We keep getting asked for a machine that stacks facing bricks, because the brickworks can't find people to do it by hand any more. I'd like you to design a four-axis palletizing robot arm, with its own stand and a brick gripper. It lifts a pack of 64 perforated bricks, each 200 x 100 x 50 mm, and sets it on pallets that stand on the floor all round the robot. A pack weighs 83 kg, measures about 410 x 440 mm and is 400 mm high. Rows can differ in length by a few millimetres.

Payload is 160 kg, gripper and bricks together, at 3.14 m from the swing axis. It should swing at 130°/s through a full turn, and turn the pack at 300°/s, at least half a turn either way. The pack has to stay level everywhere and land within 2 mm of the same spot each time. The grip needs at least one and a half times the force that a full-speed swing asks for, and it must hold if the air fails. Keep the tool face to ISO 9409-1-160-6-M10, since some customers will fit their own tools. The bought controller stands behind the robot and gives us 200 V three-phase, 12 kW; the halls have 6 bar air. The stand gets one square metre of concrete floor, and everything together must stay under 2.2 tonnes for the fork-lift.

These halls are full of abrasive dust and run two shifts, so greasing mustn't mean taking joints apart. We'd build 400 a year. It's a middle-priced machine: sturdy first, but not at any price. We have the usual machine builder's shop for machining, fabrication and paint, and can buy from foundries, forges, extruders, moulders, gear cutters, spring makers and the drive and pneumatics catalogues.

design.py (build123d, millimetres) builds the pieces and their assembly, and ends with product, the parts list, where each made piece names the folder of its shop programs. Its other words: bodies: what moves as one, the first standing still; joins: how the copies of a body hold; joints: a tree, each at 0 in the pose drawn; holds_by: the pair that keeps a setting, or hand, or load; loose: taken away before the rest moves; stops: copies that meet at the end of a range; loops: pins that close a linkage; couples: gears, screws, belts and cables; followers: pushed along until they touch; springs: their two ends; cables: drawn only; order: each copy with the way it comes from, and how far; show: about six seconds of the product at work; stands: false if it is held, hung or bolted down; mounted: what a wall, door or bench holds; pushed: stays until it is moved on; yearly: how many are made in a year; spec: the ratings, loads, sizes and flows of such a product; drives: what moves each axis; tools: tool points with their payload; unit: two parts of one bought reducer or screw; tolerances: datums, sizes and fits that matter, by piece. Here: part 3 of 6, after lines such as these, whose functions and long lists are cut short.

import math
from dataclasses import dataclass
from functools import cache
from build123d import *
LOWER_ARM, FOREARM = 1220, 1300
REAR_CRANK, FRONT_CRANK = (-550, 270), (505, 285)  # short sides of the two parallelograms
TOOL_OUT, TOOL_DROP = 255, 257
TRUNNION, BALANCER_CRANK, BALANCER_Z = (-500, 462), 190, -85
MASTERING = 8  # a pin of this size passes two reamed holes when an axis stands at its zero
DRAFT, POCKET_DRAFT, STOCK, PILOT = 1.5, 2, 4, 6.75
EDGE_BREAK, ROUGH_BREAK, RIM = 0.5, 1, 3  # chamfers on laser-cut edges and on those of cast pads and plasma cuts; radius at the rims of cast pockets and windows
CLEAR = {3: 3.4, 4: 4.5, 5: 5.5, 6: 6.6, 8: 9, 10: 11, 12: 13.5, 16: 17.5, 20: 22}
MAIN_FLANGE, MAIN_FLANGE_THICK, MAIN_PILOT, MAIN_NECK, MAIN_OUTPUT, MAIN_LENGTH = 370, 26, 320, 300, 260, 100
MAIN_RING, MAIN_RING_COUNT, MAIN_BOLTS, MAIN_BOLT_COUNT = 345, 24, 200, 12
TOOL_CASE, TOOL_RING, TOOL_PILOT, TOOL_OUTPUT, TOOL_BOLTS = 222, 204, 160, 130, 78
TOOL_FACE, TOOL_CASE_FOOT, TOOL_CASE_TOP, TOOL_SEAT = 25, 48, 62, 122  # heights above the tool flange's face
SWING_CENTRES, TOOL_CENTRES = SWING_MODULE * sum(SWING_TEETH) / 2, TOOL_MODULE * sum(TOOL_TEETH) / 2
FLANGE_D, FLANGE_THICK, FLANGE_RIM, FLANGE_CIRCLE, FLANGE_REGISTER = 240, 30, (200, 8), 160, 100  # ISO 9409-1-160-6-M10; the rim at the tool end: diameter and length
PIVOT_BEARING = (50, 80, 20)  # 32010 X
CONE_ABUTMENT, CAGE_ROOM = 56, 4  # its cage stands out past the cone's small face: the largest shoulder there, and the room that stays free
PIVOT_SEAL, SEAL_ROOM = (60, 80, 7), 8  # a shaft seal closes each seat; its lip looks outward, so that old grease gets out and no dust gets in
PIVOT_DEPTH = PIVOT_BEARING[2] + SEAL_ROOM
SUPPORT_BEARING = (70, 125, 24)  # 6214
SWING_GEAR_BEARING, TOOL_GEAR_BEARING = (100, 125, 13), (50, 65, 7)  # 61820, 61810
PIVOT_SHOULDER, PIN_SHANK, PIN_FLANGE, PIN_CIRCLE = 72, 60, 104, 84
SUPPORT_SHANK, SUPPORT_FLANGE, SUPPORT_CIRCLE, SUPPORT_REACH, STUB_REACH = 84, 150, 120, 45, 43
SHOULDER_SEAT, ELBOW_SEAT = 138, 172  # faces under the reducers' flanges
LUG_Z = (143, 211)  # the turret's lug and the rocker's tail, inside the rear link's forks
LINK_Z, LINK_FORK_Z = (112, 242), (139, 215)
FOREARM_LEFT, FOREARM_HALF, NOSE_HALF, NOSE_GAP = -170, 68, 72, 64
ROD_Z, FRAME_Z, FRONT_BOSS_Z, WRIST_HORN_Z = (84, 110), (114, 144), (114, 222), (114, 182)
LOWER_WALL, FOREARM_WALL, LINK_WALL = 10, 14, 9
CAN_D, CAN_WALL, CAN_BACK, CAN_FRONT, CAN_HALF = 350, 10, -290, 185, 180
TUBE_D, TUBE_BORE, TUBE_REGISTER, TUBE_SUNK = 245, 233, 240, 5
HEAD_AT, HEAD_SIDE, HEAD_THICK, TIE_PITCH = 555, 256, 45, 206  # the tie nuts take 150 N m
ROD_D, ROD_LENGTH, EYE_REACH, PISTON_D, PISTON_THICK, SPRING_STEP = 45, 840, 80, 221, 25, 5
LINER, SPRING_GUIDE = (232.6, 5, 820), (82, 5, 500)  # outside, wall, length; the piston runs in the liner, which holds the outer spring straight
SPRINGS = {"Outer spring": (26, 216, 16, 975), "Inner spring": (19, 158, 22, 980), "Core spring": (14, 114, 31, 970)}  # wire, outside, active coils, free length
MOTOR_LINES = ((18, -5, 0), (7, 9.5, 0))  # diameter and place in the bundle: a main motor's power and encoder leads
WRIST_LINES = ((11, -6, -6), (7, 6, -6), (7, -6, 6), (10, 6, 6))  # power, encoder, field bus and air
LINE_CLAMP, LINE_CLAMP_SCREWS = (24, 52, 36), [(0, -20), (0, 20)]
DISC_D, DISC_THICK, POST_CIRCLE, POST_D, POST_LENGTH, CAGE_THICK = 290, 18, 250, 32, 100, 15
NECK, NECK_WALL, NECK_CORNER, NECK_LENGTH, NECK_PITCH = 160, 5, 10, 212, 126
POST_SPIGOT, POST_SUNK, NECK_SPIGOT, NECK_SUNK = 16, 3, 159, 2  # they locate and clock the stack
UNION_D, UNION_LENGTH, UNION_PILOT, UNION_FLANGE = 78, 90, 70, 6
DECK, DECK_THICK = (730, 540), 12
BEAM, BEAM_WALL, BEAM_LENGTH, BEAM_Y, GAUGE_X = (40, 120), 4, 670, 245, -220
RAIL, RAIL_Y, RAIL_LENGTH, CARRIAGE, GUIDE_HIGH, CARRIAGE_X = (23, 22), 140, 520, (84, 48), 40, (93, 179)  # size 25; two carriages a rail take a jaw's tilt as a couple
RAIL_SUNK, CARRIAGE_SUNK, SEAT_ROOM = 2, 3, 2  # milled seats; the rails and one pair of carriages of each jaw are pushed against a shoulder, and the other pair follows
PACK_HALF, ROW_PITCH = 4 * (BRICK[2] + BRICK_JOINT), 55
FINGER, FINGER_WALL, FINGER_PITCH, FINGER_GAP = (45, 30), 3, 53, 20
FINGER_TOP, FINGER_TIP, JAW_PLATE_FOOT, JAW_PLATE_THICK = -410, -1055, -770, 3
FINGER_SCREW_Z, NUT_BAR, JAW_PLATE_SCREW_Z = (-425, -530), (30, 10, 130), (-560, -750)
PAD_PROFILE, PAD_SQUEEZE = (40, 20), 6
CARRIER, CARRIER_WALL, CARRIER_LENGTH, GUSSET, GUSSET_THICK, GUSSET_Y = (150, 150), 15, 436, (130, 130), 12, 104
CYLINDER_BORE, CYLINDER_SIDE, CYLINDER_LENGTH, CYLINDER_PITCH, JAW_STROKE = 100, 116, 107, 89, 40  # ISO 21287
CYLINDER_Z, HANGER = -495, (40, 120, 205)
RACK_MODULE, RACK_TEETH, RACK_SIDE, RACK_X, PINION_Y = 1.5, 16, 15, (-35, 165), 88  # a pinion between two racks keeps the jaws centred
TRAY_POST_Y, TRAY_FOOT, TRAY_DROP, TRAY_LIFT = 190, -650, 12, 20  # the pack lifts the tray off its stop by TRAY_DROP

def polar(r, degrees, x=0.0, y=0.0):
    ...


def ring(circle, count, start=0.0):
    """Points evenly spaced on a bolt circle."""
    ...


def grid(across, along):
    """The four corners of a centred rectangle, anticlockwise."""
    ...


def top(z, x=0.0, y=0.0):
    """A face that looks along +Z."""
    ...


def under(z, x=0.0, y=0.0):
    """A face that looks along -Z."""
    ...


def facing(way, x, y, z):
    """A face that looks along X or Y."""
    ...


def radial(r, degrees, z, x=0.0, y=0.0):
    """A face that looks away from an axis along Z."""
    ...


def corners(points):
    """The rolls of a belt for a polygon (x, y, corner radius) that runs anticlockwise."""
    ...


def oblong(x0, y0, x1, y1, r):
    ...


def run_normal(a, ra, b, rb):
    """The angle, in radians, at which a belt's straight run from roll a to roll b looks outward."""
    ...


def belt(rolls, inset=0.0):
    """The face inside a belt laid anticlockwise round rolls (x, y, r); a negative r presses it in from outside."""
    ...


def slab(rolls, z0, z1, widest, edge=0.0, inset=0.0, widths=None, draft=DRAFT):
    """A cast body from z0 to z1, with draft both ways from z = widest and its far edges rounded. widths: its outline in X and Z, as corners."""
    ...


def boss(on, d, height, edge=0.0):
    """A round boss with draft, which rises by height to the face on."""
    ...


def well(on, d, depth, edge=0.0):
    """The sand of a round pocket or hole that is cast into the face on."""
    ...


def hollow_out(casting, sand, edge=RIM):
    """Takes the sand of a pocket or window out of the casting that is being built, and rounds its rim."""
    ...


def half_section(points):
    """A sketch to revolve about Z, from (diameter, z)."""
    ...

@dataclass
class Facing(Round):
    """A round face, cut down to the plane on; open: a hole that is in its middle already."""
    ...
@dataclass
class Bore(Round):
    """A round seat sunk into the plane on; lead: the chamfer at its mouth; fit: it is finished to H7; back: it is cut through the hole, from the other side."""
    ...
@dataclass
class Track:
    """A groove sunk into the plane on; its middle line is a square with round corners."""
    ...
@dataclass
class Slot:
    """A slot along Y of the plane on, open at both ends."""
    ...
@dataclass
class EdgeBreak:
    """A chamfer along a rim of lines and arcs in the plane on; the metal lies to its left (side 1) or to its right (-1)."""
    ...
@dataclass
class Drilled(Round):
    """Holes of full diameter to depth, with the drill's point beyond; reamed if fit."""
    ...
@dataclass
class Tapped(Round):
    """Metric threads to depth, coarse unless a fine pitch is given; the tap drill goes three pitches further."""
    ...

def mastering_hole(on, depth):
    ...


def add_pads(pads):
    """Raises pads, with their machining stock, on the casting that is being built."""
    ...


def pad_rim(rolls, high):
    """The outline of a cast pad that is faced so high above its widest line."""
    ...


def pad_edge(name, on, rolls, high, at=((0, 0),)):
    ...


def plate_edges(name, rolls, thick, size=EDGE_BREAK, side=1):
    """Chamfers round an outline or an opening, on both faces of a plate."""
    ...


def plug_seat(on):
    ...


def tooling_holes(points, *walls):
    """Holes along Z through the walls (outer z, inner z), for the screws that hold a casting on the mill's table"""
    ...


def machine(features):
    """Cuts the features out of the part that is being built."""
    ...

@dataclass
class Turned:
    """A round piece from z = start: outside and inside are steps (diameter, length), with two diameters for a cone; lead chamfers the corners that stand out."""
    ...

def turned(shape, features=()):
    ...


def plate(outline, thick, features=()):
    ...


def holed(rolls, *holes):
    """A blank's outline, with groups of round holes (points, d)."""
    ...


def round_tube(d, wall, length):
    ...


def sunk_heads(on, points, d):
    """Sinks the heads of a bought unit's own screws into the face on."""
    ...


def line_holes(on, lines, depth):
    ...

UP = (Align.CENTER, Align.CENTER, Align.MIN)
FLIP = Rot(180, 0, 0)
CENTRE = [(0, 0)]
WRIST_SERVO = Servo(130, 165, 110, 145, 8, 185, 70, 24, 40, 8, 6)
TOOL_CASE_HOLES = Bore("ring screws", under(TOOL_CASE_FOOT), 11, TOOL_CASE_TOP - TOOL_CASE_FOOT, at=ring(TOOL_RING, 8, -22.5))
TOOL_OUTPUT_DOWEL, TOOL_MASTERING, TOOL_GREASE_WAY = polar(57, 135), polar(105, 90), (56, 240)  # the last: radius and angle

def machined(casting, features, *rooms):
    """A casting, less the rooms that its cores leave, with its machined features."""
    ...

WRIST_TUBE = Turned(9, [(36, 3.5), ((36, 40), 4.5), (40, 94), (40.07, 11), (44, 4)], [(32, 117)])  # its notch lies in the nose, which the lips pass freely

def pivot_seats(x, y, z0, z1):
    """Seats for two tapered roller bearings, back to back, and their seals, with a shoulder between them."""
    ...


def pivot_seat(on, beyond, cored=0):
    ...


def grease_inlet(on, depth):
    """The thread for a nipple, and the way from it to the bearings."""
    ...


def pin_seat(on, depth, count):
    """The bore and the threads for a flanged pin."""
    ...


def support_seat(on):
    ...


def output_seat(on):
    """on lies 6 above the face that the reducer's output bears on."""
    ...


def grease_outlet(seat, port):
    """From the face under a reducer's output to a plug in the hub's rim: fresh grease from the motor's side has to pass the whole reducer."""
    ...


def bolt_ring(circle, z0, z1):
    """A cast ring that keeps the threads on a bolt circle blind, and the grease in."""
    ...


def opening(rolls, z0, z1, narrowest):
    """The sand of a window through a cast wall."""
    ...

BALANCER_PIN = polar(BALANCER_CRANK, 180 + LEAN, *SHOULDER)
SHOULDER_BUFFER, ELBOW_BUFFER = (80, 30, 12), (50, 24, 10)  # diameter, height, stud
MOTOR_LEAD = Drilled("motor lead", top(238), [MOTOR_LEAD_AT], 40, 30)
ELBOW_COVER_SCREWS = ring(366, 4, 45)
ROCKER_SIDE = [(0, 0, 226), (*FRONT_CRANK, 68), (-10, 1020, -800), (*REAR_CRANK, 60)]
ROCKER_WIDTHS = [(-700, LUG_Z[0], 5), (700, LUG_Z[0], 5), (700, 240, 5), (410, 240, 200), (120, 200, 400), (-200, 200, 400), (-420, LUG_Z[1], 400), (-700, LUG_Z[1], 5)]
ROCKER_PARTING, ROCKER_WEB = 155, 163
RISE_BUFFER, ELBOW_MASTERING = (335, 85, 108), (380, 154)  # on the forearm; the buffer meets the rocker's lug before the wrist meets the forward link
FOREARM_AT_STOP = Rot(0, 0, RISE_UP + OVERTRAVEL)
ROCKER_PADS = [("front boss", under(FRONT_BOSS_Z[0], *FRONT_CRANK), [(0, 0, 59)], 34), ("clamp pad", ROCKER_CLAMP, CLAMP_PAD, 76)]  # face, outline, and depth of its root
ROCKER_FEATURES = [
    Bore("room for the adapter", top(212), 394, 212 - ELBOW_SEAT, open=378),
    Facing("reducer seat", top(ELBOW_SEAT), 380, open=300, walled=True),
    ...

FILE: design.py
@cache
def rocker_casting():
    with BuildPart() as casting:
        add(slab(ROCKER_SIDE, 135, 250, ROCKER_PARTING, 7, widths=ROCKER_WIDTHS))
        tail = [(-450, 192, 28), (0, 0, 195), (-10, 1020, -822), (-430, 252, 24)]
        upper = corners([(110, 85, 12), (425, 262, 12), (405, 305, 12), (250, 232, 400), (60, 197, 12)])
        lower = corners([(120, -160, 12), (462, 200, 12), (440, 228, 12), (110, 42, 12)])
        for rolls in (tail, upper, lower):
            add(slab(rolls, ROCKER_WEB, 245, 245, 5, draft=POCKET_DRAFT), mode=Mode.SUBTRACT)
        add(boss(top(ELBOW_SEAT + STOCK), 400, 20))
        add(well(top(215), 388, 215 - ELBOW_SEAT - STOCK), mode=Mode.SUBTRACT)
        add_pads(ROCKER_PADS)
        x, y = RISE_BUFFER[0], RISE_BUFFER[1] + ELBOW_BUFFER[1]
        add(FOREARM_AT_STOP * slab(oblong(x - 34, y, x + 34, y + 50, 8), 80, ROCKER_PARTING, ROCKER_PARTING, 3))  # lug for the forearm's buffer
        for hole in ((0, 0, 154), (*FRONT_CRANK, 30), (*REAR_CRANK, 30)):
            add(opening([hole], 105, 245, ROCKER_PARTING), mode=Mode.SUBTRACT)
    return casting.part


def make_rocker():
    return machined(rocker_casting(), ROCKER_FEATURES)


# ---------------------------------------------------------------- forearm, cranked to fold close to the lower arm
FOREARM_SIDE = [(0, 0, 155), (400, -225, -250), (FOREARM, 0, 76), (FOREARM + 10, 62, 42), (110, 250, 32)]
FOREARM_WIDTHS = [(-200, FOREARM_LEFT + STOCK, 5), (220, FOREARM_LEFT + STOCK, 150), (520, -FOREARM_HALF, 400), (1450, -FOREARM_HALF, 5), (1450, FOREARM_HALF, 5), (-200, FOREARM_HALF, 5)]
FOREARM_WINDOWS = (600, 950)
NOSE_EXIT, NOSE_HOLE = Plane((FOREARM, 0, 0), x_dir=(0, 0, -1), z_dir=(*polar(1, 80), 0)), 60  # the wrist's cables leave here
NOSE_FACES = (top(NOSE_HALF, FOREARM), under(-NOSE_HALF, FOREARM))
ELBOW_BUFFER_FACE = Plane((*polar(247, 124, *FOREARM_SIDE[1][:2]), 0), x_dir=(0, 0, 1), z_dir=(*polar(-1, 124), 0))  # in the crook of the underside
FOREARM_HUB = top(ELBOW_SEAT - MAIN_LENGTH + 6)
ELBOW_BUFFERS = (ELBOW_BUFFER_FACE, facing((0, *polar(1, DRAFT)), *RISE_BUFFER))
RISE_LUG_TOP = (RISE_BUFFER[0], RISE_BUFFER[1] - 25, RISE_BUFFER[2] + 28)
FOREARM_OUTLET = radial(154, 180, 44)
TOP_SLOPE = math.degrees(run_normal(Vector(FOREARM_SIDE[3][:2]), FOREARM_SIDE[3][2], Vector(FOREARM_SIDE[4][:2]), FOREARM_SIDE[4][2])) - 90
FOREARM_TOP = Pos(*FOREARM_SIDE[3][:2]) * Rot(0, 0, TOP_SLOPE) * Pos(0, FOREARM_SIDE[3][2])  # at the nose end of the straight top; Y looks out of it
HATCH, HATCH_THICK, HATCH_SCREWS, HATCH_AT = (130, 96), 3, grid(110, 76), FOREARM_TOP * Pos(-185, -2)
HATCH_SEAT = Plane(HATCH_AT * facing((0, 1, 0), 0, 0, 0).location)
BOTTOM_SLOPE = math.degrees(run_normal(Vector(FOREARM_SIDE[1][:2]), FOREARM_SIDE[1][2], Vector(FOREARM_SIDE[2][:2]), FOREARM_SIDE[2][2])) + 90
FOREARM_BOTTOM = Pos(FOREARM, 0) * Rot(0, 0, BOTTOM_SLOPE) * Pos(0, -FOREARM_SIDE[2][2])  # at the nose end of the straight underside; Y looks into the arm
LINE_PAD, LINE_PADS_AT = FOREARM_WALL + 4, (-715, -360)  # a clamp under each window holds the wrist's lines off the casting
FOREARM_LINE_SEATS = [Plane(FOREARM_BOTTOM * facing((0, 1, 0), x, LINE_PAD, 0).location) for x in LINE_PADS_AT]
FOREARM_FEATURES = [
    Facing("hub face", FOREARM_HUB, 300),
    *output_seat(FOREARM_HUB),
    Facing("hub face", under(FOREARM_LEFT), 176, open=96),
    *support_seat(under(FOREARM_LEFT)),
    *[feature for on in NOSE_FACES for feature in (Facing("nose", on, 130), *pivot_seat(on, 4))],
    *grease_outlet(FOREARM_HUB.offset(-6), FOREARM_OUTLET),
    *[Tapped("buffer thread", on, [(0, 0)], ELBOW_BUFFER[2], 18) for on in ELBOW_BUFFERS],
    mastering_hole(top(FOREARM_HALF, *ELBOW_MASTERING), 16),
    Tapped("cover screws", HATCH_SEAT, HATCH_SCREWS, 5, 16),
    Tapped("threads for the user's brackets", Plane(FOREARM_TOP * facing((0, 1, 0), -1150, 0, -40).location), grid(70, 120), 8, 20),
    Tapped("threads for the user's brackets", top(FOREARM_HALF, 440, 130), grid(30, 70), 8, 18),
    Tapped("threads for the user's brackets", top(FOREARM_HALF, 945, 90), [(x, 0) for x in (-35, 0, 35)], 6, 16),
    *[Tapped("clamp screws", Plane(on.offset(-LINE_PAD).location * FLIP), LINE_CLAMP_SCREWS, 5, LINE_PAD + 2) for on in FOREARM_LINE_SEATS],
    *tooling_holes([(x, 95) for x in (600, 850, 1100)], (FOREARM_HALF, 48), (-FOREARM_HALF - 2, -48)),
    *tooling_holes([(140, 170)], (FOREARM_HALF, 48), (FOREARM_LEFT, -146)),
]


@cache
def forearm_casting():
    with BuildPart() as casting:
        add(slab(FOREARM_SIDE, -180, 80, 0, 14, widths=FOREARM_WIDTHS))
        add(boss(FOREARM_HUB.offset(STOCK), 284, 22))
        add(boss(under(FOREARM_LEFT - STOCK), 170, 12))
        for on in NOSE_FACES:
            add(boss(on.offset(STOCK), 114, 12))
        with Locations(ELBOW_BUFFER_FACE):
            add(Solid.revolve(half_section([(0, -8), (36, -8), (28, -0.3), (12, 0), (0, 0)]), 360, Axis.Z))
        x, y, z = RISE_BUFFER
        add(slab(oblong(x - 35, y - 50, x + 35, y, 7), z - 50, RISE_LUG_TOP[2], z - 50, 3, -50 * math.tan(math.radians(DRAFT))))  # lug that carries the buffer
    return casting.part


@cache
def forearm_room():
    with BuildPart() as room:
        add(slab(FOREARM_SIDE, -180, 80, 0, 6, FOREARM_WALL, [(x, z - math.copysign(FOREARM_WALL, z), r) for x, z, r in FOREARM_WIDTHS]))
        add(boss(under(42), 244, 20, 5), mode=Mode.SUBTRACT)
        add(bolt_ring(MAIN_BOLTS, 24, 46), mode=Mode.SUBTRACT)
        add(boss(top(-132), 170, 28, 5), mode=Mode.SUBTRACT)
        add(slab([(*tuple(ELBOW_BUFFER_FACE.offset(12).origin)[:2], 42)], -180, 80, 0), mode=Mode.SUBTRACT)  # rib behind the buffer
        add(slab(oblong(-160, -16, -56, 16, 10), 30, 60, 60, 4), mode=Mode.SUBTRACT)  # rib round the grease way
        add(slab(oblong(RISE_BUFFER[0] - 65, -40, RISE_BUFFER[0] + 65, 260, 10), 36, 60, 60, 6), mode=Mode.SUBTRACT)  # thick wall under the lug
        add(HATCH_AT * slab(oblong(-HATCH[0] / 2 - 4, -20, HATCH[0] / 2 + 4, 30, 5), -HATCH[1] / 2 - 2, HATCH[1] / 2 + 2, 0).split(Plane.XZ, Keep.BOTTOM))  # the core forms the cover's seat
        with BuildSketch(HATCH_SEAT):
            SlotOverall(90, 56)
        extrude(amount=-30)
        add(boss(under(-205), 105, 80))
        for on in (under(NOSE_GAP / 2, FOREARM), top(-NOSE_GAP / 2, FOREARM)):
            add(boss(on, 104, 28, 5), mode=Mode.SUBTRACT)  # the bearings' seats are blind
        for on in FOREARM_LINE_SEATS:
            add(on * slab(oblong(-16, -30, 16, 30, 6), -8, 0, -8), mode=Mode.SUBTRACT)
        with BuildSketch(Plane.XZ.offset(-100)):
            with Locations(*[(x, 0) for x in FOREARM_WINDOWS]):
                SlotOverall(150, 60)
        extrude(amount=-140)
        with BuildSketch(NOSE_EXIT):
            Circle(NOSE_HOLE / 2)
        extrude(amount=150)
    return room.part


def make_forearm():
    return machined(forearm_casting(), FOREARM_FEATURES, forearm_room())


def forearm_cover_blank():
    return holed(oblong(-HATCH[0] / 2, -HATCH[1] / 2, HATCH[0] / 2, HATCH[1] / 2, 8), (HATCH_SCREWS, CLEAR[5]))


def make_forearm_cover():
    return plate(forearm_cover_blank(), HATCH_THICK)


# ---------------------------------------------------------------- forward link
ROD_MID, ROD_HALF, ROD_EYE = sum(ROD_Z) / 2, 23, 43
ROD_PAD, ROD_PAD_ROOT = [(0, 0, 35)], 4
ROD_FEATURES = [feature for x in (0, FOREARM) for feature in (
    Facing("inner face", under(ROD_Z[0], x), 90),
    Bore("pin bore", under(ROD_Z[0], x), PIVOT_BEARING[0], FRAME_Z[0] - ROD_Z[0] + 0.5, lead=1, fit=True),
    EdgeBreak("inner face", under(ROD_Z[0], x), pad_rim(ROD_PAD, ROD_PAD_ROOT), 0.4),
    Facing("outer face", top(FRAME_Z[0], x), 80))]
ROD_FEATURES += tooling_holes([(x, 0) for x in (130, FOREARM / 2, FOREARM - 130)], ROD_Z)


@cache
def forward_link_casting():
    with BuildPart() as casting:
        neck = ROD_HALF + 200
        add(slab([(0, 0, ROD_EYE), (130, -neck, -200), (FOREARM - 130, -neck, -200), (FOREARM, 0, ROD_EYE), (FOREARM - 130, neck, -200), (130, neck, -200)], ROD_Z[0] + 1, ROD_Z[1], ROD_MID, 4))
        for x in (0, FOREARM):
            add(boss(top(FRAME_Z[0] + STOCK, x), 62, 10))
            add(under(ROD_Z[0], x) * slab(ROD_PAD, -ROD_PAD_ROOT, STOCK, -ROD_PAD_ROOT))
        add(slab(oblong(110, -13, FOREARM - 110, 13, 12), ROD_Z[1] - 6, ROD_Z[1] + 1, ROD_Z[1] + 1, 4, draft=POCKET_DRAFT), mode=Mode.SUBTRACT)
    return casting.part


def make_forward_link():
    return machined(forward_link_casting(), ROD_FEATURES)


# ---------------------------------------------------------------- wrist
WRIST_R, WRIST_SKIRT, FRAME_MID = 125, 222, sum(FRAME_Z) / 2
WRIST_FOOT = facing((0, -1, 0), TOOL_OUT, -WRIST_SKIRT, 0)
WRIST_SEAT = facing((0, -1, 0), TOOL_OUT, TOOL_SEAT - TOOL_DROP, 0)
WRIST_FACES = (top(FRAME_Z[1]), under(-FRAME_Z[1]))
WRIST_RECESS = FRAME_Z[1] - NOSE_HALF - STUB_REACH
WRIST_COVER_SCREWS = ring(216, 3, 60)
BRACKET_SCREWS = [(400, -140), (405, 280)]
WRIST_NIPPLE, WRIST_LINE_SEAT = radial(55, 0, sum(WRIST_HORN_Z) / 2, *FRONT_CRANK), Plane((215, 0, -FRAME_Z[0]), x_dir=(0, -1, 0), z_dir=(0, 0, 1))
WRIST_CHEEK = [(0, 0, WRIST_R + 2)]
WRIST_PADS = [("horn", top(WRIST_HORN_Z[1], *FRONT_CRANK), [(0, 0, 55)], 52), *(("bracket pad", top(FRAME_Z[1], *at), [(0, 0, 15)], 8) for at in BRACKET_SCREWS)]  # face, outline, and depth of its root
WRIST_FEATURES = [
    *[feature for on in WRIST_FACES for feature in (
        Facing("cover face", on, 256, open=150), Bore("pin recess", on, 180, WRIST_RECESS), *pin_seat(on.offset(-WRIST_RECESS), 40, 8), Tapped("cover screws", on, WRIST_COVER_SCREWS, 6, 12))],
    Facing("bracket pads", top(FRAME_Z[1]), 44, at=BRACKET_SCREWS),
    Tapped("bracket screws", top(FRAME_Z[1]), BRACKET_SCREWS, 8, 16),
    Facing("horn", top(WRIST_HORN_Z[1], *FRONT_CRANK), 124),
    *pivot_seats(*FRONT_CRANK, *WRIST_HORN_Z),
    *[pad_edge("cover face", on, WRIST_CHEEK, FRAME_Z[1] - FRAME_MID) for on in WRIST_FACES],
    *[pad_edge(*pad) for pad in WRIST_PADS],
    *grease_inlet(WRIST_NIPPLE, 20),
    Tapped("clamp screws", WRIST_LINE_SEAT, LINE_CLAMP_SCREWS, 5, 16),
    Bore("room for the gear case", WRIST_FOOT, 188, WRIST_SKIRT + TOOL_SEAT - TOOL_DROP, open=160, lead=ROUGH_BREAK, at=[(TOOL_CENTRES, 0)]),
    Bore("reducer register", WRIST_FOOT, TOOL_CASE, 30, open=204, lead=1, fit=True),
    Bore("room for the reducer", WRIST_FOOT.offset(-30), TOOL_CASE, WRIST_SKIRT + TOOL_SEAT - TOOL_DROP - 30, open=110),
    Tapped("ring screws", WRIST_SEAT, TOOL_CASE_HOLES.at[2:], 10, 23),
    *tooling_holes([(170, 170), (330, 245), (440, 20), (465, 120)], (FRAME_Z[1], 108)),
]


@cache
def wrist_housing_casting():
    inner, outer = FRAME_Z[0], FRAME_Z[1] - STOCK
    with BuildPart() as casting:
        # right frame: strut, horn and front leg round a window
        add(slab([(0, 0, WRIST_R), (130, -155, 25), (425, -150, 30), (*FRONT_CRANK, 58)], inner, outer, FRAME_MID, 6))
        hollow_out(casting, opening(corners([(140, -105, 20), (395, -105, 20), (455, 200, 20), (405, 245, 20), (140, 135, 20)]), 100, 150, FRAME_MID))
        add_pads(WRIST_PADS)
        add(opening([(*FRONT_CRANK, 30)], 105, 190, FRAME_MID), mode=Mode.SUBTRACT)
        # left rail, and the two cheeks round the forearm's nose
        add(slab([(0, 0, WRIST_R), (130, -155, 25), (425, -150, 30), (430, -120, 25), (195, -35, -60)], -outer, -inner, -FRAME_MID, 6))
        x, y, _ = WRIST_LINE_SEAT.origin
        add(slab(oblong(x - 30, -125, x + 30, y + 18, 10), -outer, -inner, -FRAME_MID, 3))  # upstand for the lines' clamp
        for on in WRIST_FACES:
            add(on * slab(WRIST_CHEEK, -50, STOCK, FRAME_MID - FRAME_Z[1], 4))
            add(on * slab([(0, 0, 60)], NOSE_HALF + 5 - FRAME_Z[1], -45, -45, 4))
            add(well(on.offset(5), 170, WRIST_RECESS + 1, 4), mode=Mode.SUBTRACT)
        # deck, skirt and the slanting leg from the deck to the horn
        with BuildSketch(top(-FRAME_MID)):
            add(belt(corners([(122, -176, 12), (452, -176, 25), (452, -115, 8), (100, -115, 8)])))
        extrude(amount=2 * FRAME_MID)
        add(WRIST_FOOT * slab([(0, 0, 125), (TOOL_CENTRES, 0, 103)], -55, 0, -55, 4))
        with BuildSketch(facing((0, 1, 0), 432, -125, -108), facing((0, 1, 0), 505, 190, 124)):
            RectangleRounded(36, 18, 6)
        loft()
        add(WRIST_FOOT * slab([(0, 0, 106)], -83, 1, 1, 4), mode=Mode.SUBTRACT)
        for x, d in ((0, 120), (TOOL_CENTRES, 172)):
            with Locations(WRIST_FOOT.location * Pos(x, 0, -112)):
                Cylinder(d / 2, 114, align=UP, mode=Mode.SUBTRACT)
    return casting.part


def make_wrist_housing():
    return machined(wrist_housing_casting(), WRIST_FEATURES)


def wrist_cover_blank():
    return holed([(0, 0, WRIST_R - 2)], (WRIST_COVER_SCREWS, 6.6))


@cache
def make_wrist_cover():
    return plate(wrist_cover_blank(), 3)


WRIST_CASE_PARTING, WRIST_CASE_R, WRIST_CASE_WAIST = 99, 110.5, 52
WRIST_PORTS = Tapped("grease ports", top(TOOL_SEAT), [polar(42, a) for a in (150, 210)], 8, 24)
WRIST_CASE_FEATURES = [
    Facing("joint face", under(TOOL_CASE_TOP, 32), 296),
    Bore("reducer register", under(TOOL_CASE_TOP), TOOL_PILOT, 7, lead=0.5, fit=True),
    Bore("gear room", under(TOOL_CASE_TOP + 7), 134, 28),
    Bore("room for the screw heads", under(TOOL_CASE_TOP + 35), 96, 5),
    Bore("bearing seat", under(TOOL_CASE_TOP + 40), TOOL_GEAR_BEARING[1], 7, lead=0.5, fit=True),
    Bore("relief", under(TOOL_CASE_TOP + 47), 61, 2),
    Drilled("ring screws", under(TOOL_CASE_TOP), TOOL_CASE_HOLES.at[2:], 11, TOOL_SEAT - TOOL_CASE_TOP + 0.5),
    Tapped("short ring screws", under(TOOL_CASE_TOP), TOOL_CASE_HOLES.at[:2], 10, 20),
    Facing("motor face", top(TOOL_SEAT, 32), 296),
    Bore("tube seat", top(TOOL_SEAT), 40, 12, lead=0.5, fit=True),
    Bore("pinion room", top(TOOL_SEAT, TOOL_CENTRES), 60, 55),
    *WRIST_SERVO.seat(top(TOOL_SEAT, TOOL_CENTRES), 60),
    WRIST_PORTS,
]


@cache
def wrist_gear_case_casting():
    with BuildPart() as casting:
        add(slab([(0, 0, WRIST_CASE_R + 3), (76, -93, -4), (TOOL_CENTRES, 0, 88), (76, 93, -4)], TOOL_CASE_TOP - STOCK, TOOL_SEAT + STOCK, WRIST_CASE_PARTING))
        add(well(under(TOOL_CASE_TOP - STOCK), 126, 35, 4), mode=Mode.SUBTRACT)
    return casting.part


def make_wrist_gear_case():
    with BuildPart() as rim:  # milled, so that the case passes the housing's register
        with BuildSketch(top(TOOL_CASE_TOP - STOCK)):
            SlotArc(Edge.make_circle(WRIST_CASE_R + 10, start_angle=WRIST_CASE_WAIST, end_angle=360 - WRIST_CASE_WAIST), 20)
        extrude(amount=TOOL_SEAT - TOOL_CASE_TOP + 2 * STOCK)
    return machined(wrist_gear_case_casting(), WRIST_CASE_FEATURES, rim.part)


FLANGE = Turned(0, [FLANGE_RIM, (FLANGE_D, FLANGE_THICK - FLANGE_RIM[1])], [(FLANGE_REGISTER, 14), (44, 4), (52, 7), (TOOL_OUTPUT, FLANGE_THICK - TOOL_FACE)])
FLANGE_OUTLET, FLANGE_GREASE_WAY = radial(FLANGE_D / 2, TOOL_GREASE_WAY[1], 17), top(TOOL_FACE, *polar(*TOOL_GREASE_WAY))
FLANGE_SEATS = [Bore("O-ring seat", FLANGE_GREASE_WAY, 13.2, 2.4), Drilled("grease way", FLANGE_GREASE_WAY, [(0, 0)], 5, 7), Drilled("output dowel", top(TOOL_FACE), [TOOL_OUTPUT_DOWEL], 6, 9, fit=True)]
FLANGE_HOLES = [Drilled("output screws", under(14), ring(TOOL_BOLTS, 8), 11, 12), Tapped("tool screws", under(0), ring(FLANGE_CIRCLE, 6, 30), 10, 20),
                Drilled("tool dowel", under(0), [(FLANGE_CIRCLE / 2, 0)], 10, 12, fit=True), mastering_hole(under(FLANGE_RIM[1], *TOOL_MASTERING), FLANGE_THICK - FLANGE_RIM[1] + 1),
                plug_seat(FLANGE_OUTLET), Drilled("grease way", FLANGE_OUTLET, [(0, 0)], 6, FLANGE_D / 2 - TOOL_GREASE_WAY[0] + 2)]


def make_tool_flange():
    return turned(FLANGE, FLANGE_SEATS + FLANGE_HOLES)


# ---------------------------------------------------------------- cover over the cables at the elbow
ELBOW_COVER_HOLES = Drilled("screw holes", top(7), ELBOW_COVER_SCREWS, 6.6, 8)
ELBOW_COVER_FEATURES = [Facing("joint face", under(0), 400, open=300), Bore("spot faces", top(9), 14, 2, at=ELBOW_COVER_SCREWS), ELBOW_COVER_HOLES]
COVER_DOME, COVER_WALL = 52, 6


@cache
def elbow_cover_casting():
    with BuildPart() as casting:
        add(boss(top(9), 386, 9 + STOCK, 2))
        add(slab([(0, 0, 172)], 0, COVER_DOME, 0, 30, draft=40))
        add(slab(oblong(-190, -34, -60, 34, 16), 0, COVER_DOME - 2, 0, 12))
    return casting.part


@cache
def elbow_cover_room():
    with BuildPart() as room:
        add(slab([(0, 0, 167)], -STOCK, COVER_DOME - COVER_WALL, -STOCK, 24, draft=40))
        add(boss(under(-30), 2 * 167, 30 - STOCK))
        add(slab(oblong(-230, -28, -50, 28, 12), -25, COVER_DOME - COVER_WALL - 1, -STOCK, 6, draft=POCKET_DRAFT))
    return room.part

def make_elbow_cover():
    return machined(elbow_cover_casting(), ELBOW_COVER_FEATURES, elbow_cover_room())


# ---------------------------------------------------------------- pins
# The cones slide on their g6 journals. A spacer between them is ground to measure for 0.02 of preload; so are the two shims of a pair of stub pins, each to between 2.5 and 3.5.
JOURNAL, SHIM = PIVOT_BEARING[0] - 0.02, 3
SEAL_SLEEVE = Turned(-SEAL_ROOM, [((PIVOT_SEAL[0] - 2, PIVOT_SEAL[0]), 2), (PIVOT_SEAL[0], SEAL_ROOM - 2)], [(PIVOT_BEARING[0], SEAL_ROOM)], 0.3)  # the seal's track, clamped with the cone
STUB_PIN = Turned(-STUB_REACH - SHIM - PIVOT_DEPTH, [(JOURNAL, PIVOT_DEPTH), (PIN_SHANK - 0.02, STUB_REACH + SHIM), (PIN_FLANGE, 12)], lead=1)
STUB_HOLES = Drilled("screw holes", top(12), ring(PIN_CIRCLE, 8), 9, 13)
STUB_GREASE = [Tapped("grease nipple", top(12), CENTRE, 8, 10), Drilled("grease way", under(STUB_PIN.start), CENTRE, 8, -STUB_PIN.start - 2)]
LINK_PIN = Turned(LUG_Z[0] - 15 - LINK_Z[1], [(JOURNAL, LUG_Z[1] - LUG_Z[0] + 15), (PIN_SHANK - 0.02, LINK_Z[1] - LUG_Z[1]), (PIN_FLANGE, 12)], lead=1)
LINK_PIN_HOLES = [Drilled("screw holes", top(12), ring(PIN_CIRCLE, 6), 9, 13), Tapped("end thread", under(LINK_PIN.start), [(0, 0)], 12, 24)]
SLEEVE = Turned(0, [(PIN_SHANK - 0.02, 27)], [(PIVOT_BEARING[0], 17), (13.5, 10)])
SUPPORT_PIN = Turned(-SUPPORT_REACH - 24, [(SUPPORT_BEARING[0] - 0.02, 25), (SUPPORT_SHANK - 0.06, SUPPORT_REACH - 1), (SUPPORT_FLANGE, 14)], [(48, SUPPORT_REACH + 38)], 1)  # its bearing floats
SUPPORT_HOLES = Drilled("screw holes", top(14), ring(SUPPORT_CIRCLE, 8), 11, 15)
ROCKER_PIN, HORN_PIN = (Turned(ROD_Z[0] - 8, [(64, 8), (PIVOT_BEARING[0] + 0.08, z0 - ROD_Z[0]), (JOURNAL, z1 - z0 - 1)], lead=1) for z0, z1 in (FRONT_BOSS_Z, WRIST_HORN_Z))
PIN_CAP = Turned(0, [(PIN_SHANK, 2), (94, 8)], [(13.5, 10)])


def cone_spacer(z0, z1):
    """It takes the end screw's force past the rollers. Its ends clear the cages, and its belly keeps it in line in the housing until the pin is in."""
    length, end = z1 - z0 - 2 * PIVOT_DEPTH, (CONE_ABUTMENT, CAGE_ROOM)
    return Turned(0, [end, (PIVOT_SHOULDER - 1.5, length - 2 * CAGE_ROOM), end], [(PIVOT_BEARING[0] + 0.1, length)])


CONE_SPACER, LONG_CONE_SPACER = cone_spacer(*LUG_Z), cone_spacer(*FRONT_BOSS_Z)


def end_thread(pin):
    return Tapped("end thread", top(pin.end), [(0, 0)], 12, 24)


@cache
def make_stub_pin():
    return turned(STUB_PIN, [STUB_HOLES, *STUB_GREASE])


@cache
def make_seal_sleeve():
    return turned(SEAL_SLEEVE)


def pin_shim_blank():
    return holed([(0, 0, PIN_FLANGE / 2)], (STUB_HOLES.at, 9), ([(0, 0)], PIN_SHANK + 1))


@cache
def make_pin_shim():
    return plate(pin_shim_blank(), SHIM)


@cache
def make_link_pin():
    return turned(LINK_PIN, LINK_PIN_HOLES)


@cache
def make_pin_sleeve():
    return turned(SLEEVE)


@cache
def make_support_pin():
    return turned(SUPPORT_PIN, [SUPPORT_HOLES])


def make_rocker_pin():
    return turned(ROCKER_PIN, [end_thread(ROCKER_PIN)])


def make_horn_pin():
    return turned(HORN_PIN, [end_thread(HORN_PIN)])


@cache
def make_pin_cap():
    return turned(PIN_CAP)


@cache
def make_cone_spacer():
    return turned(CONE_SPACER)


def make_long_cone_spacer():
    return turned(LONG_CONE_SPACER)


def make_turret_grommet():
    return turned(Turned(-18, [(MOTOR_LEAD.d, 18), (48, 4)]), line_holes(top(4), MOTOR_LINES, 22))


def make_forearm_grommet():
    return turned(Turned(76, [(NOSE_HOLE, 24)], lead=1), line_holes(top(100), WRIST_LINES, 24))


@cache
def make_buffer(d, high, stud):
    return turned(Turned(-14, [(stud, 14), (d, high)], lead=2))


# ---------------------------------------------------------------- balancer; the can is drawn along X
CAN_SEATS = (top(CAN_HALF), under(-CAN_HALF))
CAN_NOSE, CAN_TAIL = facing((1, 0, 0), CAN_FRONT, 0, 0), facing((-1, 0, 0), CAN_BACK, 0, 0)
CAN_AXIS = facing((1, 0, 0), 0, 0, 0)
CAN_COVER_SCREWS = ring(124, 4, 45)
CAN_COVER_THICK, CAN_BOSS = 5, 42
CAN_VENT = plug_seat(top(CAN_COVER_THICK))
CAN_TOOLING = ring(204, 6)
CAN_PLUG, CAN_PLUG_SUNK = (7.5, 8), 5  # rubber plugs shut the tooling holes, so that the can breathes through its filter only
TIES = grid(TIE_PITCH, TIE_PITCH)
CAN_FEATURES = [
    Facing("front face", CAN_NOSE, 368, open=140, stock=5),
    Bore("tube register", CAN_NOSE, TUBE_REGISTER, TUBE_SUNK, open=220, lead=1),
    Bore("liner seat", CAN_NOSE, TUBE_BORE, 31, open=220),
    Tapped("tie rods", CAN_NOSE, TIES, 20, 36),
    Facing("cover seat", CAN_TAIL, 170, open=80, stock=5),
    Tapped("cover screws", CAN_TAIL, CAN_COVER_SCREWS, 8, 19),  # they take the jack too
    Drilled("tooling holes", CAN_TAIL, CAN_TOOLING, PILOT, 22),
    *[feature for on in CAN_SEATS for feature in (Facing("trunnion boss", on, 140), *pivot_seat(on, 4))],
]


@cache
def balancer_can_casting():
    with BuildPart() as casting:
        with BuildSketch() as outline:
            r = CAN_D / 2
            Polygon((CAN_BACK - 5, 0), (CAN_FRONT + 5, 0), (CAN_FRONT + 5, r + 6), (85, r + 6), (75, r), (CAN_BACK + 14, r), (CAN_BACK + 2, 84), (CAN_BACK - 5, 78), align=None)
            fillet([v for v in outline.vertices() if abs(v.X - CAN_BACK - 14) < 0.1], 22)
        revolve(axis=Axis.X)
        for on in CAN_SEATS:
            add(boss(on.offset(STOCK), 126, 40))
        add(well(CAN_SEATS[1].offset(STOCK + 1), 72, 27, 6), mode=Mode.SUBTRACT)  # the seat that no riser reaches is cast hollow
    return casting.part


@cache
def balancer_can_room():
    with BuildPart() as room:
        with BuildSketch() as outline:
            r = CAN_D / 2 - CAN_WALL
            Polygon((CAN_BACK - 70, 0), (CAN_FRONT + 80, 0), (CAN_FRONT + 62, 112), (CAN_FRONT - 30, 112), (CAN_FRONT - 30, r), (CAN_BACK + 27, r), (CAN_BACK + 16, 84), (CAN_BACK + 16, 48), (CAN_BACK - 62, 48), align=None)
            fillet([v for v in outline.vertices() if v.Y > r - 1], 6)
        revolve(axis=Axis.X)
        for on in (under(CAN_HALF - CAN_BOSS), top(CAN_BOSS - CAN_HALF)):
            add(boss(on, 116, 38, 6), mode=Mode.SUBTRACT)
    return room.part


def make_balancer_can():
    return machined(balancer_can_casting(), CAN_FEATURES, balancer_can_room())


def can_cover_blank():
    return holed([(0, 0, 75)], (CAN_COVER_SCREWS, CLEAR[8]))


def make_can_cover():
    return plate(can_cover_blank(), CAN_COVER_THICK, [CAN_VENT])


def make_vent_plug():
    return turned(Turned(-7, [(12, 7), (32, 9)], lead=1))


@cache
def make_can_plug():
    return turned(Turned(-CAN_PLUG[1], [CAN_PLUG], lead=1))


TUBE_LENGTH = HEAD_AT - CAN_FRONT + 2 * TUBE_SUNK
TUBE_SPIGOT = (TUBE_REGISTER - 0.2, TUBE_SUNK + 1)
TUBE = Turned(0, [TUBE_SPIGOT, (TUBE_D, TUBE_LENGTH - 2 * TUBE_SPIGOT[1]), TUBE_SPIGOT], [(TUBE_BORE, TUBE_LENGTH)])
SPRING_SEATS = {name: k * SPRING_STEP for k, name in enumerate(SPRINGS)}  # each spring has a step of its own, on the piston and in the head
ROD_SEAT = max(SPRING_SEATS.values())
ROD_BUSH, ROD_WIPER, BUSH_PLAY = (ROD_D, 55, 25), 5, 0.07  # the bushes carry their own interference; the play comes off rod and pin, before 0.02 of chrome
HEAD_FEATURES = [Bore("tube register", under(0), TUBE_REGISTER, TUBE_SUNK, lead=1),
                 *[Bore(f"{name.lower()}'s seat", under(TUBE_SUNK + seat - SPRING_STEP), SPRINGS[name][1] + 3, SPRING_STEP, lead=1) for name, seat in SPRING_SEATS.items() if seat],
                 Bore("bush seat", under(TUBE_SUNK + ROD_SEAT), ROD_BUSH[1], ROD_BUSH[2] + ROD_WIPER + 0.5, lead=1, fit=True)]
HEAD_HOLES = Drilled("tie rods", top(HEAD_THICK), TIES, 22, HEAD_THICK + 1)
PISTON_SUNK = 12
PISTON = Turned(-PISTON_THICK, [(PISTON_D, PISTON_THICK), (162, SPRING_STEP), (118, SPRING_STEP), (SPRING_GUIDE[0] - 2 * SPRING_GUIDE[1] - 0.3, 35)],
                [(33, PISTON_SUNK), (22, PISTON_THICK - PISTON_SUNK + ROD_SEAT), (ROD_D, 35)], 1)
PISTON_VENTS = Drilled("air ways", under(-PISTON_THICK), ring(58, 6), 8, PISTON.end + PISTON_THICK + 1)
# The eye's milled face is tightened on the rod's shoulder with 300 N m, against a key in the piston's screw: 70 kN, twice the springs' pull.
ROD, ROD_RELIEF = Turned(0, [(ROD_D - BUSH_PLAY, ROD_LENGTH), (24, 33)], lead=1.5), (19.5, 7, 2)  # diameter, width, corner radius
ROD_THREAD = Tapped("piston screw", under(0), [(0, 0)], 20, 40)
EYE_R, EYE_WIDE = 40, 50
EYE_FACE = Facing("rod seat", facing((-1, 0, 0), -EYE_REACH, 0, 0), 84, stock=3)
EYE_BORE = Bore("bush seat", top(EYE_WIDE / 2), 48, EYE_WIDE + 0.5, lead=1, fit=True)
EYE_THREAD = Tapped("rod thread", EYE_FACE.on, CENTRE, 24, 38)
EYE_PIN = Turned(-222, [(40 - BUSH_PLAY, 222), (74, 8)], lead=1)
EYE_PIN_HOLES = Drilled("screw holes", top(8), ring(58, 3), 6.6, 9)


def make_balancer_tube():
    return turned(TUBE)


def make_balancer_liner():
    return round_tube(*LINER)


def make_spring_guide():
    return round_tube(*SPRING_GUIDE)


def balancer_head_blank():
    return holed(oblong(-HEAD_SIDE / 2, -HEAD_SIDE / 2, HEAD_SIDE / 2, HEAD_SIDE / 2, 25))


def make_balancer_head():
    return plate(balancer_head_blank(), HEAD_THICK, [HEAD_HOLES, *HEAD_FEATURES])


def make_spring_plate():
    return turned(PISTON, [PISTON_VENTS])


def make_balancer_rod():
    d, width, corner = ROD_RELIEF
    with BuildPart() as rod:
        revolve(ROD.sketch(), Axis.Z)
        with BuildSketch(Plane.XZ):
            with Locations((d / 2, ROD_LENGTH)):
                RectangleRounded(width, width, corner, align=Align.MIN)
        revolve(axis=Axis.Z, mode=Mode.SUBTRACT)
        machine([ROD_THREAD])
    return rod.part


def rod_eye_outline():
    end = -EYE_REACH - EYE_FACE.stock
    return belt([(0, 0, EYE_R), (end + 4, 22, 4), (end + 4, -22, 4)])


def make_rod_eye():
    with BuildPart() as eye:
        extrude(rod_eye_outline(), EYE_WIDE / 2, both=True)
        machine([EYE_BORE, EYE_FACE, EYE_THREAD])
    return eye.part


def make_balancer_pin():
    return turned(EYE_PIN, [EYE_PIN_HOLES])


BALANCER_SPAN = math.dist(TRUNNION, BALANCER_PIN)
PISTON_AT = BALANCER_SPAN - EYE_REACH - ROD_LENGTH - ROD_SEAT
SPRING_FITTED = HEAD_AT + TUBE_SUNK - PISTON_AT
TIE_LENGTH = HEAD_AT + HEAD_THICK + 25 - CAN_FRONT + 30


def spring(name):
    wire, outside, _, _ = SPRINGS[name]
    return round_tube(outside, wire, SPRING_FITTED)


def make_outer_spring():
    return spring("Outer spring")


def make_inner_spring():
    return spring("Inner spring")


def make_core_spring():
    return spring("Core spring")


@cache
def make_tie_rod():
    return turned(Turned(-TIE_LENGTH, [(20, TIE_LENGTH)]))


# ---------------------------------------------------------------- valves and boxes on the wrist and the gripper
UNIT_HOLES = [(0, -36), (0, 36)]
VALVES_AT, JUNCTION_AT, BRACKET_THICK = (330, -25), (340, 265), 6
BRACKET_THREADS = Tapped("unit screws", top(BRACKET_THICK), [(x + dx, y + dy) for x, y in (VALVES_AT, JUNCTION_AT) for dx, dy in UNIT_HOLES], 5, BRACKET_THICK + 2)
BRACKET_OUTLINE = corners([(x, y, 10) for x, y in ((280, -160), (420, -160), (420, 330), (290, 330), (290, 200), (365, 170), (365, 75), (280, 50))])
BRACKET_EDGES = plate_edges("bracket", BRACKET_OUTLINE, BRACKET_THICK)


def valve_bracket_blank():
    return holed(BRACKET_OUTLINE, (BRACKET_SCREWS, 9))


def make_valve_bracket():
    return plate(valve_bracket_blank(), BRACKET_THICK, [BRACKET_THREADS, *BRACKET_EDGES])


def unit_screw_holes(height):
    return [Bore("screws", top(height), 10, height - 10, at=UNIT_HOLES), Bore("screws", top(10), 5.5, 10, at=UNIT_HOLES)]


@cache
def make_terminal_box(width, length, height):
    with BuildPart() as box:
        with BuildSketch():
            RectangleRounded(width, length, 7)
        extrude(amount=height)
        fillet(box.edges().group_by(Axis.Z)[-1], 3)
        with BuildSketch(top(0.7 * height)):
            Rectangle(width + 2, length + 2)
            RectangleRounded(width - 3, length - 3, 6, mode=Mode.SUBTRACT)
        extrude(amount=1.5, mode=Mode.SUBTRACT)
        with Locations(*[facing((0, -1, 0), x, -length / 2, 0.35 * height) for x in (-25, 0, 25)]):
            Cylinder(8, 14, align=UP)
        sunk_heads(top(height), grid(width - 18, length - 18) + CENTRE, 4)
        machine(unit_screw_holes(height))
    return box.part


def make_valve_island():
    with BuildPart() as valves:
        Box(90, 130, 50, align=UP)
        with Locations(*[(0, y, 50) for y in (-54, -18, 0, 18, 54)]):
            Box(84, 16, 48, align=UP)
        with Locations(*[(x, y, 98) for x in (-20, 20) for y in (-54, -18, 0, 18, 54)]):
            Cylinder(7, 16, align=UP)
        with Locations(*[facing((0, 1, 0), x, 65, 28) for x in (-25, 10)]):
            Cylinder(8, 16, align=UP)
        machine(unit_screw_holes(50))
    return valves.part


@cache
def make_check_valve():
    with BuildPart() as valve:
        Box(50, 92, 34, align=UP)
        Box(36, 44, 72, align=UP)
        with Locations(facing((1, 0, 0), 0, 0, 22)):
            Cylinder(9, 84)
        machine(unit_screw_holes(34))
    return valve.part


# ---------------------------------------------------------------- gripper
CAGE_FOOT = -DISC_THICK - POST_LENGTH - CAGE_THICK
DECK_TOP = CAGE_FOOT - NECK_LENGTH
DECK_FOOT = DECK_TOP - DECK_THICK
POSTS, NECK_SCREWS, UNION_SCREWS = ring(POST_CIRCLE, 6), grid(NECK_PITCH, NECK_PITCH), ring(96, 4)
UNION_TOP = WRIST_TUBE.start + 10
UNION_PORTS = {(side, level): radial(UNION_D / 2 + 14, 270 + 30 * side, -50 - 20 * level) for side, level in ((-1, 0), (1, 0), (-1, 1), (1, 1), (1, 2))}  # close, open, signals
DISC = Turned(-DISC_THICK, [(DISC_D, DISC_THICK), (FLANGE_REGISTER - 0.03, 3.5)], [(UNION_PILOT, DISC_THICK + 3.5)])
DISC_HOLES = [Drilled("flange screws", top(0), FLANGE_HOLES[1].at, 11, DISC_THICK + 1), Tapped("post screws", top(0), POSTS, 10, DISC_THICK + 3),
              Drilled("dowel", top(0), FLANGE_HOLES[2].at, 10.2, DISC_THICK + 1), Tapped("union screws", under(-DISC_THICK), UNION_SCREWS, 5, 12),
              Drilled("way for the mastering pin", top(0), [TOOL_MASTERING], CLEAR[MASTERING], DISC_THICK + 1)]
DISC_SEATS, CAGE_SEATS = (Bore("post seats", on, POST_SPIGOT, POST_SUNK, lead=0.5, fit=True, at=POSTS) for on in (under(-DISC_THICK), top(CAGE_THICK)))
CAGE_HEADS = Bore("counterbores", under(0), 22, 5, at=POSTS)
POST = Turned(0.5 - POST_SUNK, [(POST_SPIGOT - 0.08, POST_SUNK - 0.5), (POST_D, POST_LENGTH), (POST_SPIGOT - 0.08, POST_SUNK - 0.5)], [(CLEAR[10], POST_LENGTH + 2 * POST_SUNK - 1)], 0.3)
NECK_SAWN = NECK_LENGTH + 2 * NECK_SUNK
NECK_ENDS = [Track("spigot", on, NECK_SPIGOT - 0.1 + 8, NECK_CORNER + 3.5, 8, NECK_SUNK + 1) for on in (under(0), top(NECK_SAWN))]
CAGE_TRACK, DECK_TRACK = (Track("neck seat", on, NECK_SPIGOT - 8, NECK_CORNER - 4.5, 8, NECK_SUNK) for on in (under(0), top(DECK_THICK)))
NECK_FACES = (facing((0, -1, 0), 0, -NECK / 2, 152), facing((1, 0, 0), NECK / 2, 0, 152))
NECK_THREADS = [Tapped("box screws", on, UNIT_HOLES, 5, 8) for on in NECK_FACES]
CAGE_THREADS = Tapped("neck screws", top(CAGE_THICK), NECK_SCREWS, 10, CAGE_THICK + 3)
BEAM_SCREWS, RAIL_SCREWS, HANGER_SCREWS = (-290, -100, 100, 290), range(-240, 241, 60), [(0, -28), (0, 28)]
CHECK_VALVES, HOSE_HOLES, TRAY_POSTS = [(-235, -193), (235, -193)], [(-24, -102), (24, -102)], [(0, -TRAY_POST_Y), (0, TRAY_POST_Y)]
DECK_THREADS = [Tapped("rail screws", top(DECK_THICK), [(x, y) for x in RAIL_SCREWS for y in (-RAIL_Y, RAIL_Y)], 6, DECK_THICK + 3),
                Drilled("guide seats", top(DECK_THICK), TRAY_POSTS, 22, DECK_THICK + 1, fit=True),
                Tapped("valve screws", top(DECK_THICK), [(x + dx, y + dy) for x, y in CHECK_VALVES for dx, dy in UNIT_HOLES], 5, DECK_THICK + 2)]
DECK_BEAM_HOLES = [(x, y) for x in BEAM_SCREWS for y in (-BEAM_Y, BEAM_Y)]
RAIL_SEATS = [Slot("rail seat", under(0, 0, way * (RAIL_Y - SEAT_ROOM / 2)).rotated((0, 0, 90)), RAIL[0] + SEAT_ROOM, DECK[0] + 2, RAIL_SUNK) for way in (-1, 1)]
DECK_OUTLINE, DECK_OPENINGS = oblong(-DECK[0] / 2, -DECK[1] / 2, DECK[0] / 2, DECK[1] / 2, 12), {"hose holes": (HOSE_HOLES, 32), "windows": ([(-230, 0), (230, 0)], 190)}
DECK_EDGES = plate_edges("deck", DECK_OUTLINE, DECK_THICK)
DECK_EDGES += [EdgeBreak(name, on, Wire.make_circle(d / 2), EDGE_BREAK, -1, [(x, y * on.z_dir.Z) for x, y in at]) for on in (top(DECK_THICK), under(0)) for name, (at, d) in DECK_OPENINGS.items()]
DECK_EDGES += [EdgeBreak(seat.name, seat.on, Wire([Edge.make_line((way * seat.width / 2, -seat.length / 2), (way * seat.width / 2, seat.length / 2))]), EDGE_BREAK, -way) for seat in RAIL_SEATS for way in (-1, 1)]
BEAM_HOLES = [Drilled("deck screws", facing((1, 0, 0), BEAM[1] / 2, BEAM[0] / 2, 0), [(0, x) for x in BEAM_SCREWS], 9, BEAM_WALL + 1),
              Drilled("gauge", facing((0, -1, 0), 0, 0, -GAUGE_X), [(0, 0)], 12.5, BEAM_WALL + 1)]
BEAM_SIDES = [[(wall - BEAM[1] / 2, BEAM[0]), (wall - BEAM[1] / 2, wall), (BEAM[1] / 2 - wall, wall), (BEAM[1] / 2 - wall, BEAM[0])] for wall in (0, BEAM_WALL)]  # of the channel, outside and inside
BEAM_EDGES = [EdgeBreak("sawn end", Plane((0, 0, way * BEAM_LENGTH / 2), x_dir=(way, 0, 0), z_dir=(0, 0, way)), rim, EDGE_BREAK, side) for way in (1, -1)
              for rim, side in (*((Wire([line]), 1) for line in Polyline(BEAM_SIDES[0]).edges()), (FilletPolyline(BEAM_SIDES[1], radius=1.5).wire(), -1))]
JAW_GAP = GUIDE_HIGH - RAIL_SUNK - CARRIAGE_SUNK
JAW_X, CARRIER_TOP = PACK_HALF + PAD_PROFILE[1] - PAD_SQUEEZE, DECK_FOOT - JAW_GAP
JAW_PLATE_WIDE = 3 * FINGER_PITCH + FINGER[0]
JAW_PLATES = [way * (FINGER_GAP + JAW_PLATE_WIDE) / 2 for way in (-1, 1)]
FINGERS = [y + (k - 1.5) * FINGER_PITCH for y in JAW_PLATES for k in range(4)]
FINGER_HOLES = [*[Drilled("finger screw", facing((0, 1, 0), 0, FINGER[1] / 2, z - FINGER_TIP), [(0, 0)], CLEAR[6], FINGER_WALL + 1) for z in FINGER_SCREW_Z],
                *[Tapped("plate screw", facing((0, -1, 0), 0, -FINGER[1] / 2, z - FINGER_TIP), [(0, 0)], 4, FINGER_WALL + 2) for z in JAW_PLATE_SCREW_Z]]
NUT_BAR_Z = sum(FINGER_SCREW_Z) / 2
NUT_BAR_THREADS = Tapped("finger screws", facing((0, 1, 0), 0, NUT_BAR[1] / 2, 0), [(0, z - NUT_BAR_Z) for z in FINGER_SCREW_Z], 6, NUT_BAR[1] + 2)
JAW_PLATE_SCREWS = [(way * 1.5 * FINGER_PITCH, z - JAW_PLATE_FOOT) for way in (-1, 1) for z in JAW_PLATE_SCREW_Z]
JAW_PLATE_OUTLINE = oblong(-JAW_PLATE_WIDE / 2, 0, JAW_PLATE_WIDE / 2, FINGER_TOP - JAW_PLATE_FOOT, 3)
JAW_PLATE_EDGES = plate_edges("plate", JAW_PLATE_OUTLINE, JAW_PLATE_THICK)
CARRIAGE_SCREWS = grid(35, 35)
PINION_R = RACK_MODULE * RACK_TEETH / 2
RACK_OFF = PINION_R + (RACK_SIDE - RACK_MODULE) / 2
RACK_Y, RACK_SCREWS = (PINION_Y + RACK_OFF, RACK_OFF - PINION_Y), [(90, 0), (150, 0)]  # on the right and on the left jaw
PINION_STUD, PINION_WASHER = Turned(0, [(36, JAW_GAP - RACK_SIDE - 1), (13.95, RACK_SIDE + 1.5)]), (6.4, 18, 1.6)
PINION_STUD_THREADS = [Tapped("deck screw", under(0), [(0, 0)], 8, 16), Tapped("end screw", top(PINION_STUD.end), [(0, 0)], 6, 11)]
CARRIER_HOLES = [  # the angle's corner lies on Z; X runs inward, Y down
    Drilled("carriage screws", facing((0, -1, 0), JAW_X, 0, 0), [(dx - x, y + dy) for x in CARRIAGE_X for y in (-RAIL_Y, RAIL_Y) for dx, dy in CARRIAGE_SCREWS], CLEAR[6], CARRIER_WALL + 1),
    Tapped("rack screws", facing((0, -1, 0), JAW_X, 0, 0), [(-x, -y) for x, _ in RACK_SCREWS for y in RACK_Y], 5, CARRIER_WALL + 2),
    Drilled("finger screws", facing((-1, 0, 0), 0, 0, 0), [(CARRIER_TOP - z, y) for y in FINGERS for z in FINGER_SCREW_Z], CLEAR[6], CARRIER_WALL + 1),
    Drilled("piston rod screw", facing((-1, 0, 0), 0, 0, 0), [(CARRIER_TOP - CYLINDER_Z, 0)], 14, CARRIER_WALL + 1)]
CARRIAGE_SEATS = [Slot("carriage seat", Plane((CARRIER[0] / 2, 0, z), x_dir=(0, 0, 1), z_dir=(0, -1, 0)), CARRIAGE[1] + 2 * SEAT_ROOM, CARRIER[0] + 2, CARRIAGE_SUNK) for z in (-RAIL_Y, RAIL_Y + SEAT_ROOM)]
CYLINDER_SCREWS = grid(CYLINDER_PITCH, CYLINDER_PITCH)
